**Hand-over note: hand tube bender for a refrigeration and plumbing wholesaler**

The customer supplies refrigeration fitters, plumbers and car mechanics. They want a two-handed lever tube bender that bends small soft lines on the spot, without a vice.

**What it must do**
- Take 1/4, 5/16 and 3/8 inch tube (6.35, 7.94 and 9.53 mm outside) in copper, aluminium, brass and thin steel, with no parts to change or lose.
- Bend to any angle up to 180° in one pull, with at least 5° more for springback. The usual angles (30°, 45°, 60° and 90°) must be readable.
- Keep centre-line radii no tighter than 14.3, 17.5 and 23.8 mm, smallest tube first (the customer's fitting rules), and under 30 mm for all three. Bends must stay round, without kinks.
- Accept tube from the side, because one end is often already connected.
- Set a 90° leg from either end of the tube, measured to the centre line, within 2 mm.
- Let the fitter tell which of the three sizes a tube is.

**Loads**
- The hardest regular job is 3/8 inch soft copper with a 0.8 mm wall. It takes 13 N m, plus about 30% for friction. Neither hand should need more than 150 N.
- Some users will pull with 200 N on a tube that is too hard. That must leave no lasting set.

**Size and surroundings**
- Folded length 320 mm at most, for the tool pouch; mass under 0.55 kg.
- Vans and wet building sites, with little care.

**Supply**
- 50,000 a year.
- The maker is a hand-tool works. It will pay for dedicated tooling, but has no milling or turning to spare: holes are all it can machine. One person assembles the tool at one bench.

The designer's answer:

**What the hands and the tube do to the tool**

The hardest regular bend takes 13 N m × 1.3 = 17 N m. At 150 N a hand needs a lever of 113 mm. The pouch allows more, so I use it: with an 85 mm hand at the end of each grip, the moving lever works at 161 mm and the fixed one at about 178 mm. That gives 17/0.161 = 106 N and 17/0.178 = 96 N.

The abuse case is 200 N × 0.161 m = 32 N m. It sizes the joints.

**Three tubes on one wheel**

Separate formers could be lost, so all three grooves go into one wheel. If each ran at its tightest allowed radius, the tubes' outsides would lie at 28.6, 21.5 and 17.5 mm from the pivot, and whatever holds the tail would need 11 mm of steps. I bring the outsides almost into line instead. Centre-line radii are 24.6, 25.6 and 26.5 mm, largest tube first, on a wheel of 26.5 mm radius. One straight hook and one flat shoe then serve all three sizes.

The grooves are 0.1 mm wider than the tube after painting. The two larger ones hold half the tube's circumference. The 1/4 inch groove has its centre on the rim, so its rounded lips leave about 157° of wrap.

**Getting a connected tube in sideways**

A one-piece lever on the wheel's pivot would be simplest, but its shoe could not open and the tube would have to be threaded in by its end. So the shoe handle turns on a pin at the outer end of a short link, and the link turns about the wheel. With the shoe swung away, the tube enters from the front between wheel and hook. The wheel is cut away on a slant behind zero, and the two middle flanges lose their corners.

A second link in front would share the load but close that entrance. One link behind means pins held at one end only, so the largest tube goes at the back. Its centre is 9 mm from the link, against 30 mm if it were in front. At 200 N the shoe is pushed outward by 32 N m / 28 mm = 1,150 N, which bends the pin with 10 N m instead of 34 N m.

**Turning two pivots into one lever**

When the shoe is square to the link, a lug on its back meets the link's edge, and handle and link turn as one. In bending, friction on the tube keeps the lug there. The worst case is 200 N on the grip with the link on its stop: 200 × 150 mm / 14 mm = 2.1 kN, on about 28 mm² of face, or 75 MPa. The lug's R2 root is sunk 1 mm into the shoe, so the radius ends where the link begins.

A grooved roller would slide more easily than a shoe, but needs a further pin and has no face for an index. The shoe's grooves have 0.4 mm of room round the tube after painting. They fall 1.3° towards the toe, which takes up the play and presses the tube on the hook at zero. The heel is round about the pin, so that closing does not dent the tube.

**Going past the other handle**

The moving lever starts about 103° from the fixed one. In one plane they would meet before 120° of bend. The fixed handle is therefore cranked back 15 mm between wheel and grip, and the grips end up 28.5 mm apart in depth. The price is twist: 200 N × 15 mm = 3 N m in the neck, whose rear channel leaves a 7 mm floor.

A foot stops the link 4° behind zero, and a pad on the neck stops it 11° past 180°.

**Materials and processes**

The two handles hold about 124 cm³. In steel that is 0.97 kg, which fails the mass limit; in aluminium A380 it is 0.34 kg. At 50,000 a year both are pressure die cast.

- **Former handle:** pulled along the pivot, with two side cores for the grooves. The wheel is hollow in front and cored from behind to keep walls even. Scale ticks are cast in.
- **Shoe handle:** parted in the middle of the grip, with one side core for its straight grooves. The grip is 12 mm thick with a 3 mm web. Three gauge holes, 0.3 mm over tube size, identify a tube.
- **Link:** structural steel S355, 18 × 8 mm, blanked and zinc plated. On a 5/16 inch tube that is too hard, S235 would yield beside the hole, at 300 MPa against 235 MPa. Both 9 mm holes are drilled in one jig, which holds their 49.5 mm distance.
- **Pins:** 20MnB4 steel, cold headed and zinc plated, so nothing is turned. The tails carry up to 340 MPa, too much for soft C10C. Extruding them cold from 11.9 to 9 mm takes off 43% of the section and hardens them to an estimated 500 MPa. They get no heat treatment, so that they can still be rolled; that they roll without splitting is to be tested.

The only machined places on the castings are the two 12 mm bores, drilled and reamed, and kept free of paint. The 11.9 mm journals run in them with grease. At 600 N in normal use the centre pivot sees about 600/(12 × 15) = 3 MPa, so bushes are not needed. No finished parts are bought in.

**Fixing the pins without clamping the castings**

Screws can work loose. Each pin instead has a shoulder that seats on the link, and a hollow tail rolled over behind it. The seat is a 40 mm² ring, good for about 14 kN at 355 MPa; orbital riveting needs an estimated 5 kN. The journal is 0.4 mm longer than the casting, and 0.34 mm of that remains after painting.

**Assembly**

1. Grease both bores.
2. Slide the link behind the wheel and push the centre pin through from the hollow side.
3. Stand the shoe handle on the link and push in the shoe pin.
4. Swing the link clear of the neck and roll both tails.
5. Check swing and zero, and bend a sample.

**Check against the brief**

- **Three sizes, no loose parts:** met; the three grooves are fixed, each 0.1 mm over its tube, and both pins are riveted.
- **180° plus 5°:** met; the stop is at 191°.
- **Scale:** met, a tick every 15°; there are no figures, so the user counts from zero.
- **Radii:** met, 24.6 to 26.5 mm.
- **Round bends:** to be tested in copper, aluminium, brass and thin steel, the 1/4 inch groove first, as it has no straight walls.
- **Sideways loading:** to be tested. The way in is estimated at 10.4 mm for 9.5 mm tube.
- **90° legs within 2 mm:** met for a square eye, by calculation, but missed at 5° askew. The shoe's marks stand 14.6 and 25.6 mm from zero, as the middle radius asks: 0.57 × 25.6 mm for a leg from the free end, and 25.6 mm for one from the end in the hook. The other two radii put legs up to 1.0 mm out. Marks in even steps of 10.6 mm would put them 3.4 to 5.3 mm out. All this holds for an eye square to the shoe's front: a 3/8 inch tube lies 24 mm behind the marks, so looking 5° askew adds 24 × tan 5° = 2.1 mm, which makes up to 3.1 mm. That tube needs marks nearer its own depth. Reading them is to be tested.
- **Size identification:** met; the smallest gauge hole that a tube enters gives its size. The holes are 6.65, 8.24 and 9.83 mm, less 0.06 mm of paint, and the next tube up is over 1.2 mm too big for either of the smaller two.
- **Hand force:** met, 106 N and 96 N.
- **200 N without lasting set:** missed, by estimate. On a tube that is too hard, fillets at the wheel's root and the neck's pad reach 190 to 213 MPa against a yield of 160 MPa. The lug's root comes out just below yield, too close for an estimate to pass it; its stress has still to be worked out exactly. A hard 5/16 inch tube, further forward, loads the link most: 1,150 N × 25 mm = 29 N m, or 300 MPa beside its hole against 355 MPa, and puts about 340 MPa in both pins' tails against an estimated 500 MPa. A 1/4 inch tube lies further forward still, 36 mm from the link's middle, but bends first: in steel of 500 MPa with a 1 mm wall it takes 29 mm³ × 500 MPa × 1.3 = 19 N m, which loads the link with 19/0.028 × 0.036 = 24 N m. One that held against 200 N would set the link, with 1,150 N × 36 mm = 41 N m, or about 430 MPa; the buyer has yet to be asked whether such tube turns up, as it would need a thicker link and stouter pin tails. Before release the wheel's root and the neck's pad need more metal, enough to take a quarter off the stress (160/213 = 0.75). Where it can go has to be worked out: the root's R2 already fills the flat beside the wheel, and the link passes only about 2 mm over the neck at the pad. To be tested.
- **Folded length:** met, about 283 mm.
- **Mass:** met, 0.46 kg.
- **Wet sites:** paint and zinc; to be tested.
- **Volume and labour:** 50,000 a year suits the tooling; only holes are machined, and one bench does the assembly. Not costed.

Other weak spots, of which all but the first stay open:
- Either casting can float 0.34 mm along its pin, so the grooves can stand that far out of line; the shoe's 0.4 mm of room covers it.
- At the final stop the lug clears the neck by an estimated 0.6 mm, and float can take 0.34 mm of that. Tilt from the bores' 0.1 mm of play takes more: the gap left has to be worked out, and lug or neck trimmed if they can touch.
- An opened handle swings under its own weight and can pinch; whether it needs a catch is a question for the buyer.
- The thickest places of both castings may be porous inside. First castings must be cut open there, and the cores deepened if pores weaken them.
- Two steps in the former die's parting shut at under 2° and need more slope from the toolmaker. How far the casting's faces must lean there has to be worked out with him.

The model does not have these changes yet: it lacks the extra metal at the wheel's root and the neck's pad, the nearer marks for the 3/8 inch tube and the extra slope on the two steps.

design.py (build123d, millimetres) builds the pieces and their assembly, and ends with product, the parts list, where each made piece names the folder of its shop programs. Its other words: bodies: what moves as one, the first standing still; joins: how the copies of a body hold; joints: a tree, each at 0 in the pose drawn; holds_by: the pair that keeps a setting, or hand, or load; stops: copies that meet at the end of a range; order: each copy with the way it comes from, and how far; show: about six seconds of the product at work; stands: false if it is held, hung or bolted down; set: formed after fitting; yearly: how many are made in a year; spec: the ratings, loads, sizes and flows of such a product.

FILE: design.py
"""Three-groove lever tube bender for 1/4, 5/16 and 3/8 inch tube.

Each piece has its pivot on the z axis. z = 0 is the back face of a casting, and the front face of the link.
Outlines are lists of corners (x, y, radius).
"""
from math import radians, tan

from build123d import *


# Grooves from back to front; they and the gauge holes fit ASTM B280 inch tube
TUBES = (9.525, 7.94, 6.35)
BEND_R = (24.6, 25.6, 26.5)  # centre lines: each tube's outside passes 0.15 from the hook's drafted face
PAINT, GROOVE_PLAY, GAUGE_PLAY = 0.03, 0.1, 0.3  # the groove's play is what is left after painting
FORMER_R, DEPTH = 26.5, 37
GROOVES = [d + GROOVE_PLAY + 2 * PAINT for d in TUBES]
FLANGE = (DEPTH - sum(GROOVES)) / (len(GROOVES) + 1)
GROOVE_Z = [(i + 1) * FLANGE + sum(GROOVES[:i]) + d / 2 for i, d in enumerate(GROOVES)]

# Both castings
DRAFT, CORE_DRAFT, POCKET_DRAFT, STOP_DRAFT = 1.5, 3, 2, 0.5  # outside, shallow cores, deep cores, stop faces
EDGE, FACE_EDGE, BLEND, ROOT_ROUND = 0.8, 0.6, 1.2, 2
GRIP_T, GRIP_ROUND, RIM, RIM_ROUND = 12, 2.5, 4.4, 1.2
PANEL_DEPTH, PANEL_DRAFT, PANEL_END = 4.5, 10, 6.2
TICK_L, TICK_W, TICK_DEPTH = 2.2, 0.8, 0.3
BORE, BORE_CHAMFER, WALL = 12, 0.4, 4  # pivot bore, and the wall over the cored pockets
HUB_D, HUB_H, HUB_DRAFT = 15.6, 1, 30  # a low hub bears on the link, whose edges thus clear the stops' root radii
FAR = 300  # beyond any piece

# Former handle: the wheel, whose legs and tongue are trimmed to WEB
WEB_T, HOLLOW_R, HOLLOW_DRAFT, HOLLOW_SKEW, LEG_TIP = 14.5, 15, 6, 4, 1.4
WEB = [(-34, 34, 0), (-34, -1.5, 0), (-2.6, -30.5, 4), (11.4, -30.5, 2.5), (11.4, -7.8, 1), (34, -7, 0), (34, 34, 0)]
SCALE_R, SCALE_STEP, SCALE_MAIN, SCALE_END, SCALE_TICK, MAIN_TICK = 24.4, 15, 45, 180, 2.8, 1.5
PIP_AT, PIP_D, PIP_H = (-11, 3), 3, 0.8  # on the hollow's floor
RUN_OUT = 30  # degrees by which curved grooves run on past their ends, before they are trimmed
LOAD_ANGLE, LOAD_R = 27, 26  # the slant at which a tube is laid in, and the middle flanges' reach from the pin on that side
# The bar: arm, neck and grip, cranked back so that the handles pass each other
BAR = [(-42.5, -18.6, 3), (-42.5, -35.2, 3), (128, -35.2, 200), (174, -28.6, 25), (185, -31.6, 7),
       (257, -10, 7.5), (167, -5.4, 10), (152, -11, 22), (62, -11, 25), (34, -18.6, 30)]
ARM_Z, GRIP_Z, CRANK_FROM, CRANK_TO, CRANK_R, BAR_PANEL_X = -1, -16, 16, 56, 24, 68
ROOT_Z, PARTING = ARM_Z - WALL, GRIP_ROUND + 0.2  # the hook rises from inside the arm; the dies part just past the bar's rounded edge
# The link's angles from the grip at which its edge lies on the neck's pad, and on the wheel's foot
LINK_FORWARD, LINK_BACK = -11, 184
PAD_AT, PAD_L, PAD_W, PAD_Z = 45, 9, 7, -5.5
FOOT_X, FOOT_L, FOOT_Z, FOOT_CLEAR = -21, 35, -8, 4
# The hook's sections: x from, x to, y from, y to, corner radius
HOOK_ROOT, HOOK_TIP = (-42, -29.35, -34.1, -19, 3.3), (-38.8, -29.9, -32.8, -20, 2.2)
HOOK_NOSE, FLUTE_R, FLUTE_DEPTH = 3.5, 6, 0.8
# Pockets cored from the back thin the web, the tongue and the hook's root
RING_R, RING_W, RING_SPAN, RING_STARTS = 13, 6.5, 70, (5, 120)
TONGUE_POCKET, HOOK_POCKET = (1.5, -25.3, 12, 4.6), (-34.5, -27, 4.4, 4)  # x, y, length, width
FOOT_POCKET = [(-13, -8.6, 1.5), (-10, -16.5, 3), (5, -16.5, 3), (5, -8.6, 1.5)]  # it also clears the link's end
NECK_POCKET = [(-38.5, -22.2, 4), (-38.5, -31.5, 4), (65, -31.5, 6), (65, -14.2, 6), (34, -22.2, 30)]
NECK_FLOOR, CORE_END = 7, 7.5  # the crank twists the neck, so its channel is shallow; the cores in its floor end at this z

# Shoe handle: boss and shoe
MID, BOSS_R, BOSS_H, FLANK_ANGLE, GUSSET_ANGLE, GUSSET_R = DEPTH / 2, 9, 26.5, 11, 15, 12
SHOE_FACE, SHOE_BACK, SHOE_RIDGE, SHOE_TOE, SHOE_END, SHOE_ROUND = -22.5, -12.8, -14.8, 33.8, 36, 2.5
MARK_Y, MARKS, INDEX_ARM, INDEX_ANGLE = -20.2, (0, 14.6, 25.6), 4.6, 23
EJECTOR_D, EJECTOR_DEPTH, EJECTOR_DRAFT = 5.5, 0.1, 70
SHOE_EJECTORS, GRIP_EJECTOR = ((5.5, -18.4), (30, -18.4)), (157, -6)
SHOE_PLAY, LEAD_X, LEAD_R = 0.35, 28, 25  # the grooves' room round the tube, which allows for end play, and their lead-in
BITE = 1.3  # degrees by which the grooves fall to the toe: it takes up all play, and holds the tube against the hook at zero
LUG_H, LUG_ROOT = 4.5, 1
LUG = [(-0.05, -8, 1.2), (-0.05, -20.3, 1.3), (12, -18.5, 1.2), (12, -15.5, 1.2), (4.2, -15, 5)]  # from the link's edge
# A sunk relief trims the lug's working face, and gives its root a full radius that clears the link
LUG_RELIEF = [(-6, -8, 2.5), (-6, -26, 2.5), (0, -26, 2.5), (0, -8, 2.5)]
SHOE_POCKET = [(-3.6, -9, 2.5), (-2.6, -17, 2.5), (7.4, -17, 2.5), (7, -9, 2.5)]
GUSSET_POCKET, POCKET_FLOOR = (17.3, -9, 10.2), 3  # x, y, diameter; and the wall over both pockets
# The grip, drawn along its row of gauge holes
GRIP = [(0, 6.4, 0), (-2, -21, 0), (18, -25.4, 0), (43, -13.2, 25), (123.5, -12.8, 20),
        (140.5, -17.8, 9), (228, -13.2, 6.9), (158.5, 6.4, 8), (147, 3.8, 20), (62, 10.2, 500)]
# A pocket in the back of its root leaves a full rib along each edge
ROOT_WEB, ROOT_POCKET = 5, [(2, 2, 4), (0, -19, 4), (18.5, -20.2, 4), (45, -7.2, 4), (45, 4.5, 4)]
GRIP_ANGLE, GRIP_PANEL_X, GAUGE_X, GAUGE_Y, GAUGE_PITCH = 12.6, 51, 57.8, -2.2, 25.2

# Link and pins
CENTRES, LINK_W, LINK_T, LINK_ROUND = 49.5, 18, 8, 7.5
HEAD_D, HEAD_H, HEAD_CHAMFER, END_PLAY = 16, 3.4, 1, 0.4
JOURNAL, TAIL, PIN_FILLET, COUNTERSINK = BORE - 0.1, 9, 0.3, 9.5
# The tail's hollow end is rolled over by an orbital riveter with about 5 kN; the shoulder's seat bears 14 kN
RIVET_D, RIVET_H, RIVET_ROUND, RIVET_BORE, RIVET_FLOOR = 12.5, 1.6, 1.2, 6, 7

SLANT, HEIGHT, LINK_ANGLE, SHOE_OPEN = 37, 169.6, -9.2, 83.2
AT_ZERO, BEND_FROM, BEND_TO = (angle - LINK_ANGLE for angle in (SCALE_END, LINK_FORWARD, LINK_BACK))
GRIP_ON_FORMER = 129.4


def outline(corners):
    """A face from corners (x, y, radius), listed anticlockwise."""
    with BuildSketch(mode=Mode.PRIVATE) as face:
        Polygon(*[c[:2] for c in corners], align=None)
        for x, y, radius in corners:
            if radius:
                fillet(face.vertices().sort_by_distance((x, y, 0))[0], radius)
    return face.sketch


def slot(x, y, length, width):
    with BuildSketch(mode=Mode.PRIVATE) as face:
        with Locations((x, y)):
            SlotOverall(length, width)
    return face.sketch


def disc(x, y, d):
    with BuildSketch(mode=Mode.PRIVATE) as face:
        with Locations((x, y)):
            Circle(d / 2)
    return face.sketch


def level(part, z):
    """The flat faces of a part that lie at height z."""
    return part.faces().filter_by(Plane.XY).filter_by_position(Axis.Z, z - 0.01, z + 0.01)


def drafted(sketch, z_from, z_to, angle=DRAFT, end_round=0):
    """A prism that narrows from z_from to z_to."""
    base = Plane((0, 0, z_from), z_dir=(0, 0, z_to - z_from))
    with BuildPart(mode=Mode.PRIVATE) as prism:
        extrude(Pos(0, 0, z_from) * sketch, amount=abs(z_to - z_from), dir=base.z_dir)
        draft(prism.faces() - prism.faces().filter_by(Plane.XY), base, angle)
        if end_round:
            fillet(level(prism, z_to).edges(), end_round)
    return prism.part


def panel(corners, start):
    """The mouth of a grip's sunk panel: one rim inside the outline, with a round end at x = start."""
    with BuildSketch(mode=Mode.PRIVATE) as mouth:
        add(outline(corners))
        split(bisect_by=Plane.YZ.offset(start - RIM))
        offset(amount=-RIM)
        fillet(mouth.vertices().group_by(Axis.X, tol_digits=2)[0], PANEL_END)
    return mouth.sketch


def side_edges(part):
    """The edges at which a part's upright walls end."""
    edges = [e for f in part.faces() if abs(f.normal_at().Z) < 0.1 for e in f.edges()]
    return ShapeList(e for e in edges if edges.count(e) == 1)


def tick(place, length=TICK_L):
    """An engraved line on the front face."""
    return place * drafted(slot(0, 0, length, TICK_W), DEPTH, DEPTH - TICK_DEPTH, PANEL_DRAFT)


def ejector_mark(x, y, z):
    return drafted(disc(x, y, EJECTOR_D), z, z - EJECTOR_DEPTH, EJECTOR_DRAFT)


def hub():
    return drafted(disc(0, 0, HUB_D), 0, -HUB_H, HUB_DRAFT)


def behind_bar(depth):
    """All that lies more than depth behind the front face of the cranked bar."""
    with BuildPart(mode=Mode.PRIVATE) as side:
        with BuildSketch(Plane.XZ):
            add(outline([(-FAR, ARM_Z, 0), (-FAR, -FAR, 0), (FAR, -FAR, 0), (FAR, GRIP_Z, 0),
                         (CRANK_TO, GRIP_Z, CRANK_R), (CRANK_FROM, ARM_Z, CRANK_R)]))
            offset(amount=-depth)
        extrude(amount=FAR, both=True)
    return side.part


def former_bar():
    """Arm, neck and grip, with rounded edges and a panel on each side."""
    with BuildPart(mode=Mode.PRIVATE) as bar:
        add(drafted(outline(BAR), 0, GRIP_Z - GRIP_T - 1))
        add(behind_bar(0), mode=Mode.INTERSECT)
        add(behind_bar(GRIP_T), mode=Mode.SUBTRACT)
        fillet(side_edges(bar), GRIP_ROUND)
        for z, depth in ((GRIP_Z, -PANEL_DEPTH), (GRIP_Z - GRIP_T, PANEL_DEPTH)):
            add(drafted(panel(BAR, BAR_PANEL_X), z, z + depth, PANEL_DRAFT, EDGE), mode=Mode.SUBTRACT)
            fillet(level(bar, z)[0].inner_wires()[0].edges(), RIM_ROUND)
    return bar.part


def former_foot():
    """Ties the wheel's back to the arm, and stops the link's back swing before the closed shoe can touch the flanges."""
    with BuildSketch(mode=Mode.PRIVATE) as plan:
        with Locations((FOOT_X, 0)):
            Rectangle(FOOT_L, FOOT_L, align=(Align.MIN, Align.MAX))
        for angle in (LINK_FORWARD - FOOT_CLEAR, LINK_BACK - 180):
            split(bisect_by=Plane.XZ.rotated((0, 0, angle)).offset(LINK_W / 2))
        fillet(plan.vertices(), BLEND)
    return drafted(plan.sketch, 0, FOOT_Z, DRAFT, EDGE)


def neck_pad():
    """Ends the bending stroke; the shoe's lug passes over it."""
    with BuildSketch(mode=Mode.PRIVATE) as plan:
        with Locations(Rot(0, 0, LINK_FORWARD) * Pos(PAD_AT, -LINK_W / 2)):
            RectangleRounded(PAD_L, PAD_W, BLEND, align=(Align.MIN, Align.MAX))
    return drafted(plan.sketch, GRIP_Z - WALL, PAD_Z, STOP_DRAFT, FACE_EDGE)


def former_wheel():
    """The hollow half wheel with three grooves, and the tongue on which it stands on the arm."""
    with BuildPart(mode=Mode.PRIVATE) as wheel:
        with BuildSketch(Plane.XZ.rotated((0, 0, -RUN_OUT))) as grooved:
            Rectangle(FORMER_R, DEPTH, align=Align.MIN)
            for d, r, z in zip(GROOVES, BEND_R, GROOVE_Z):
                with Locations((r, z)):
                    Circle(d / 2, mode=Mode.SUBTRACT)
                    if r < FORMER_R - EDGE:  # a groove deeper than half its tube is a U with drafted walls
                        for side in (-1, 1):
                            Rectangle(d, d, side * CORE_DRAFT, (Align.MIN, Align.CENTER), Mode.SUBTRACT)
            fillet(grooved.vertices().group_by(Axis.X, tol_digits=2)[-1], EDGE)
        # Straight before zero, and round past the scale's end to allow for springback
        revolve(axis=Axis.Z, revolution_arc=SCALE_END + RUN_OUT)
        extrude(wheel.faces().filter_by(Plane.XZ), amount=DEPTH)
        Box(HOLLOW_R, DEPTH, DEPTH, align=(Align.MIN, Align.MAX, Align.MIN))
        add(former_foot())
        fillet(level(wheel, 0)[0].inner_wires()[0].edges(), EDGE)
        front, back = (drafted(outline(WEB), ARM_Z - PARTING, z) for z in (DEPTH + 1, FOOT_Z - 1))
        add(front + back, mode=Mode.INTERSECT)
        # The hollow, open to the front
        with BuildSketch(Plane.XY.offset(WEB_T)):
            with PolarLocations(DEPTH / 2, 1, HOLLOW_SKEW - 90):
                SlotCenterToCenter(DEPTH, 2 * HOLLOW_R)
        extrude(amount=DEPTH, taper=-HOLLOW_DRAFT, mode=Mode.SUBTRACT)
        leg_tip = wheel.edges().sort_by_distance((-HOLLOW_R, -HOLLOW_R, (WEB_T + DEPTH) / 2))[0]
        fillet(leg_tip, LEG_TIP)
        for z in (DEPTH, WEB_T):
            fillet(level(wheel, z).edges(), FACE_EDGE)
        add(drafted(disc(*PIP_AT, PIP_D), WEB_T, WEB_T + PIP_H, PANEL_DRAFT, FACE_EDGE))
        # The middle flanges' corners are cut back, so that the largest tube passes between them, the hook and the opened shoe
        with BuildSketch(Plane.XY.offset(GROOVE_Z[0])):
            with PolarLocations(LOAD_R, 1, SCALE_END + LOAD_ANGLE):
                Rectangle(FLANGE, FORMER_R, align=(Align.MIN, Align.CENTER))
        extrude(amount=GROOVE_Z[-1] - GROOVE_Z[0], mode=Mode.SUBTRACT)
        # The scale of bend angles
        for angle in range(0, SCALE_END + 1, SCALE_STEP):
            length = SCALE_TICK if angle % SCALE_MAIN else MAIN_TICK
            add(tick(Rot(0, 0, angle) * Pos(SCALE_R - length / 2, 0), length), mode=Mode.SUBTRACT)
    return wheel.part


def hook_section(x0, x1, y0, y1, radius):
    with BuildSketch(mode=Mode.PRIVATE) as section:
        add(outline([(x0, y0, radius), (x1, y0, radius), (x1, y1, HOOK_NOSE), (x0, y1, radius)]))
        with Locations((x0 + FLUTE_DEPTH - FLUTE_R, (y0 + y1) / 2)):
            Circle(FLUTE_R, mode=Mode.SUBTRACT)
        fillet(section.vertices().sort_by_distance((x0, (y0 + y1) / 2, 0))[:2], 2 * EDGE)
    return section.sketch


def former_hook():
    with BuildPart(mode=Mode.PRIVATE) as hook:
        loft([Pos(0, 0, ROOT_Z) * hook_section(*HOOK_ROOT), Pos(0, 0, DEPTH) * hook_section(*HOOK_TIP)])
        fillet(level(hook, DEPTH).edges(), FACE_EDGE)
    return hook.part


def neck_pocket():
    """The channel in the back of arm and neck; its floor follows the crank."""
    with BuildPart(mode=Mode.PRIVATE) as pocket:
        add(drafted(outline(NECK_POCKET), GRIP_Z - GRIP_T, 0, POCKET_DRAFT))
        add(behind_bar(NECK_FLOOR), mode=Mode.INTERSECT)
        fillet(side_edges(pocket).filter_by_position(Axis.Z, GRIP_Z - GRIP_T / 2, 0), EDGE)
    return pocket.part


def make_former_handle():
    with BuildPart() as handle:
        add(former_bar())
        for post, radius in ((former_hook(), ROOT_ROUND), (former_wheel(), ROOT_ROUND), (neck_pad(), BLEND)):
            add(post)
            fillet(handle.edges(Select.NEW), radius)
        add(hub())
        for start in RING_STARTS:
            with BuildSketch(mode=Mode.PRIVATE) as ring:
                with BuildLine(mode=Mode.PRIVATE):
                    arc = CenterArc((0, 0), RING_R, start, RING_SPAN)
                SlotArc(arc, RING_W)
            add(drafted(ring.sketch, 0, WEB_T - WALL, CORE_DRAFT, EDGE), mode=Mode.SUBTRACT)
        add(drafted(outline(FOOT_POCKET), FOOT_Z - 1, WEB_T - WALL, POCKET_DRAFT, EDGE), mode=Mode.SUBTRACT)
        add(neck_pocket(), mode=Mode.SUBTRACT)
        for mouth in (TONGUE_POCKET, HOOK_POCKET):
            add(drafted(slot(*mouth), ARM_Z - NECK_FLOOR - 1, CORE_END, POCKET_DRAFT, EDGE), mode=Mode.SUBTRACT)
        with Locations((0, 0, WEB_T)):
            CounterSinkHole(BORE / 2, BORE / 2 + BORE_CHAMFER, counter_sink_angle=90)
    return handle.part


def shoe_grip():
    """The lever with its panels and three gauge holes, alike on both sides."""
    top = GRIP_T / 2
    with BuildPart(mode=Mode.PRIVATE) as grip:
        add(drafted(outline(GRIP), 0, top))
        fillet(level(grip, top).edges().filter_by(lambda e: e.bounding_box().max.X > SHOE_END), GRIP_ROUND)
        add(drafted(panel(GRIP, GRIP_PANEL_X), top, top - PANEL_DEPTH, PANEL_DRAFT, EDGE), mode=Mode.SUBTRACT)
        fillet(level(grip, top)[0].inner_wires()[0].edges(), RIM_ROUND)
        for i, d in enumerate(TUBES):
            with BuildSketch():
                with Locations((GAUGE_X + i * GAUGE_PITCH, GAUGE_Y)):
                    Circle((d + GAUGE_PLAY) / 2)
            extrude(amount=top, taper=-CORE_DRAFT, mode=Mode.SUBTRACT)
        mirror(about=Plane.XY)
        add(ejector_mark(*GRIP_EJECTOR, top - PANEL_DEPTH), mode=Mode.SUBTRACT)
        add(drafted(outline(ROOT_POCKET), -top, top - ROOT_WEB, CORE_DRAFT, ROOT_ROUND), mode=Mode.SUBTRACT)
        fillet(level(grip, -top)[0].inner_wires().sort_by(Axis.X)[0].edges(), RIM_ROUND)
    return Location((0, 0, MID), (0, 0, GRIP_ANGLE)) * grip.part


def shoe_outline():
    """Boss, gusset and shoe, seen along the pin."""
    with BuildSketch(mode=Mode.PRIVATE) as face:
        with BuildLine():
            boss = CenterArc((0, 0), BOSS_R, GUSSET_ANGLE, 180 + FLANK_ANGLE - GUSSET_ANGLE)
            heel = Axis(boss @ 1, boss % 1).intersect(Axis((0, SHOE_FACE, 0), (1, 0, 0)))
            gusset = Axis(boss @ 0, boss % 0).intersect(Axis((0, SHOE_BACK, 0), (1, 0, 0)))
            FilletPolyline(boss @ 1, heel, (SHOE_TOE, SHOE_FACE), (SHOE_END, SHOE_BACK), gusset, boss @ 0,
                           radius=(SHOE_ROUND, SHOE_ROUND, 2 * EDGE, GUSSET_R))
        make_face()
    return face.sketch


def shoe_grooves():
    """In line with the former's. The heel is round about the pin, so that it closes without denting the tube; the toe leads in."""
    with BuildPart(mode=Mode.PRIVATE) as grooves:
        for d, r, z in zip(GROOVES, BEND_R, GROOVE_Z):
            with BuildLine(Plane.XY.offset(z)):
                heel = CenterArc((0, 0), CENTRES - r, -90 - RUN_OUT, RUN_OUT)
                straight = Line(heel @ 1, heel @ 1 + (LEAD_X, 0))
                CenterArc(straight @ 1 + (0, LEAD_R), LEAD_R, -90, RUN_OUT)
            with BuildSketch(Plane(heel @ 0, x_dir=(0, 0, 1), z_dir=heel % 0)):
                Circle(d / 2 + SHOE_PLAY)
            sweep()
    return Rot(0, 0, -BITE) * grooves.part


def make_shoe_handle():
    with BuildPart() as handle:
        add([drafted(shoe_outline(), MID, 0, DRAFT, FACE_EDGE), drafted(shoe_outline(), MID, DEPTH)])
        # The boss ends lower than the shoe
        with BuildSketch(Plane.YZ):
            add(outline([(SHOE_BACK, BOSS_H, 0), (2 * BOSS_R, BOSS_H, 0), (2 * BOSS_R, DEPTH, 0), (SHOE_RIDGE, DEPTH, 0)]))
        extrude(amount=FAR, both=True, mode=Mode.SUBTRACT)
        for z in (DEPTH, BOSS_H):
            fillet(level(handle, z).edges(), FACE_EDGE)
        add(shoe_grip())
        fillet(handle.edges(Select.NEW), BLEND)
        # The grooves slide on the tube, so their lips and ends are rounded
        add(shoe_grooves(), mode=Mode.SUBTRACT)
        fillet(handle.edges(Select.NEW), EDGE)
        # The lug meets the link's edge when the shoe is square to it, and passes over the neck
        add(drafted(Pos(LINK_W / 2, 0) * outline(LUG), 0, -LUG_H, STOP_DRAFT, FACE_EDGE))
        fillet(level(handle, 0)[0].inner_wires()[0].edges(), LUG_ROOT)
        relief = Pos(LINK_W / 2 + LUG_H * tan(radians(STOP_DRAFT)), 0) * outline(LUG_RELIEF)
        add(drafted(relief, -LUG_H, ROOT_ROUND - HUB_H, STOP_DRAFT, ROOT_ROUND), mode=Mode.SUBTRACT)
        add(hub())
        for mouth, top in ((outline(SHOE_POCKET), BOSS_H), (disc(*GUSSET_POCKET), MID + GRIP_T / 2)):
            add(drafted(mouth, 0, top - POCKET_FLOOR, POCKET_DRAFT, EDGE), mode=Mode.SUBTRACT)
        for x, y in SHOE_EJECTORS:
            add(ejector_mark(x, y, DEPTH), mode=Mode.SUBTRACT)
        # The forked zero index, and the right and left marks for a square leg measured to its centre line
        for x in MARKS:
            add(tick(Pos(x, MARK_Y) * Rot(0, 0, 90)), mode=Mode.SUBTRACT)
        for side in (-1, 1):
            fork = Pos(0, MARK_Y + TICK_W / 2) * Rot(0, 0, 90 + side * INDEX_ANGLE)
            add(tick(fork * Pos(INDEX_ARM / 2, 0), INDEX_ARM), mode=Mode.SUBTRACT)
        with Locations((0, 0, BOSS_H)):
            CounterSinkHole(BORE / 2, BORE / 2 + BORE_CHAMFER, counter_sink_angle=90)
    return handle.part

def make_link():
    with BuildPart() as link:
        with BuildSketch():
            with Locations((CENTRES / 2, 0)):
                RectangleRounded(CENTRES + LINK_W, LINK_W, LINK_ROUND)
        extrude(amount=-LINK_T)
        with Locations((0, 0), (CENTRES, 0)):
            CounterSinkHole(TAIL / 2, COUNTERSINK / 2, counter_sink_angle=90)
    return link.part


def pin_section(boss, tail, tail_l):
    """Half section of a semi-tubular shoulder rivet for a boss of that height."""
    seat = HUB_H + boss + END_PLAY
    top = seat + HEAD_H
    return [(0, -RIVET_FLOOR, 0), (RIVET_BORE / 2, -RIVET_FLOOR, FACE_EDGE), (RIVET_BORE / 2, -tail_l, 0), (tail / 2, -tail_l, 0),
            (tail / 2, 0, PIN_FILLET), (JOURNAL / 2, 0, 0), (JOURNAL / 2, seat, PIN_FILLET), (HEAD_D / 2, seat, PIN_FILLET),
            (HEAD_D / 2, top - HEAD_CHAMFER, 0), (HEAD_D / 2 - HEAD_CHAMFER, top, 0), (0, top, 0)]

def riveted_pin(boss):
    with BuildPart() as pin:
        with BuildSketch(Plane.XZ):
            add(outline(pin_section(boss, TAIL, LINK_T)))
        revolve(axis=Axis.Z)
        with BuildSketch(Plane.XY.offset(-LINK_T)):
            Circle(RIVET_D / 2)
            Circle(RIVET_BORE / 2, mode=Mode.SUBTRACT)
        extrude(amount=-RIVET_H)
        fillet(pin.edges().group_by(Axis.Z)[0], RIVET_ROUND)
    return pin.part


def make_centre_pin():
    return riveted_pin(WEB_T)


def make_shoe_pin():
    return riveted_pin(BOSS_H)


FORMER = Pos(0, 0, HEIGHT) * Rot(0, SLANT, 0) * Rot(90, 0, 0)
LINK = FORMER * Pos(0, 0, -HUB_H) * Rot(0, 0, LINK_ANGLE)
SHOE = LINK * Pos(CENTRES, 0, HUB_H) * Rot(0, 0, SHOE_OPEN - 90)

if __name__ == "__main__":
    assembly = Compound(children=[
        FORMER * make_former_handle(),  # Former handle-1
        SHOE * make_shoe_handle(),  # Shoe handle-1
        LINK * make_link(),  # Link-1
        LINK * make_centre_pin(),  # Centre pin-1
        LINK * Pos(CENTRES, 0, 0) * make_shoe_pin(),  # Shoe pin-1
    ])

CENTRE, SHOE_PIVOT, PIN_AXIS = FORMER.position, SHOE.position, FORMER.z_axis.direction
product = {
    "name": "Three-groove tube bender",
    "yearly": 50000,
    "pieces": {
        "Former handle": {"folder": "former_handle", "material": "aluminium A380", "finish": "#c9cbcc paint"},
        "Shoe handle": {"folder": "shoe_handle", "material": "aluminium A380", "finish": "#c9cbcc paint"},
        "Link": {"folder": "link", "material": "structural steel S355", "finish": "zinc steel"},
        "Centre pin": {"folder": "centre_pin", "material": "cold-heading steel 20MnB4", "finish": "zinc steel", "set": True},
        "Shoe pin": {"folder": "shoe_pin", "material": "cold-heading steel 20MnB4", "finish": "zinc steel", "set": True},
    },
    "bodies": {
        "former": ["Former handle-1"],
        "link": ["Link-1", "Centre pin-1", "Shoe pin-1"],
        "shoe": ["Shoe handle-1"],
    },
    "joins": [["Centre pin-1", "Link-1", "stake"], ["Shoe pin-1", "Link-1", "stake"]],
    # Both pivots turn freely on greased journals; the hand holds the lever
    "joints": [
        {"name": "bend", "type": "hinge", "on": "former", "moves": "link", "at": CENTRE, "axis": PIN_AXIS,
         "range": [BEND_FROM, BEND_TO], "holds_by": "hand"},
        {"name": "shoe", "type": "hinge", "on": "link", "moves": "shoe", "at": SHOE_PIVOT, "axis": PIN_AXIS,
         "range": [-SHOE_OPEN, GRIP_ON_FORMER], "holds_by": "hand"},
    ],
    "stops": [
        {"joint": "bend", "at": BEND_FROM, "between": ["Link-1", "Former handle-1"]},
        {"joint": "bend", "at": BEND_TO, "between": ["Link-1", "Former handle-1"]},
        {"joint": "shoe", "at": -SHOE_OPEN, "between": ["Shoe handle-1", "Link-1"]},
        {"joint": "shoe", "at": GRIP_ON_FORMER, "between": ["Shoe handle-1", "Former handle-1"]},
    ],
    # The bores are greased first, and the tails are rolled over last, with the link swung clear of the neck
    "order": [
        {"put": ["Former handle-1"]},
        {"put": ["Link-1"], "from": LINK.y_axis.direction, "travel": 50},
        {"put": ["Centre pin-1"], "from": PIN_AXIS, "travel": 60},
        {"put": ["Shoe handle-1"], "from": PIN_AXIS, "travel": 50},
        {"put": ["Shoe pin-1"], "from": PIN_AXIS, "travel": 60},
    ],
    "show": [
        {"move": {"bend": AT_ZERO}, "seconds": 1.6},
        {"move": {"shoe": -SHOE_OPEN}, "seconds": 0.8},
        {"move": {"bend": AT_ZERO - SCALE_END}, "seconds": 2.8},
        {"move": {"shoe": 0}, "seconds": 0.7},
        {"move": {"bend": 0}, "seconds": 0.3},
    ],
    "stands": False,
    # 3/8 x 0.8 soft copper takes 13 N m and 30% for friction; its tail bears on the hook
    "spec": {"grams": 460, "loads": [
        {"joint": "bend", "newton_metres": 17},
        {"joint": "shoe", "newtons": 200},  # a hand's full force, which the lug takes to the link
        {"on": "Former handle-1", "newtons": 550, "way": -FORMER.x_axis.direction,
         "at": (FORMER * Pos(HOOK_ROOT[1], (HOOK_ROOT[2] + HOOK_ROOT[3]) / 2, GROOVE_Z[0])).position},
    ]},
}
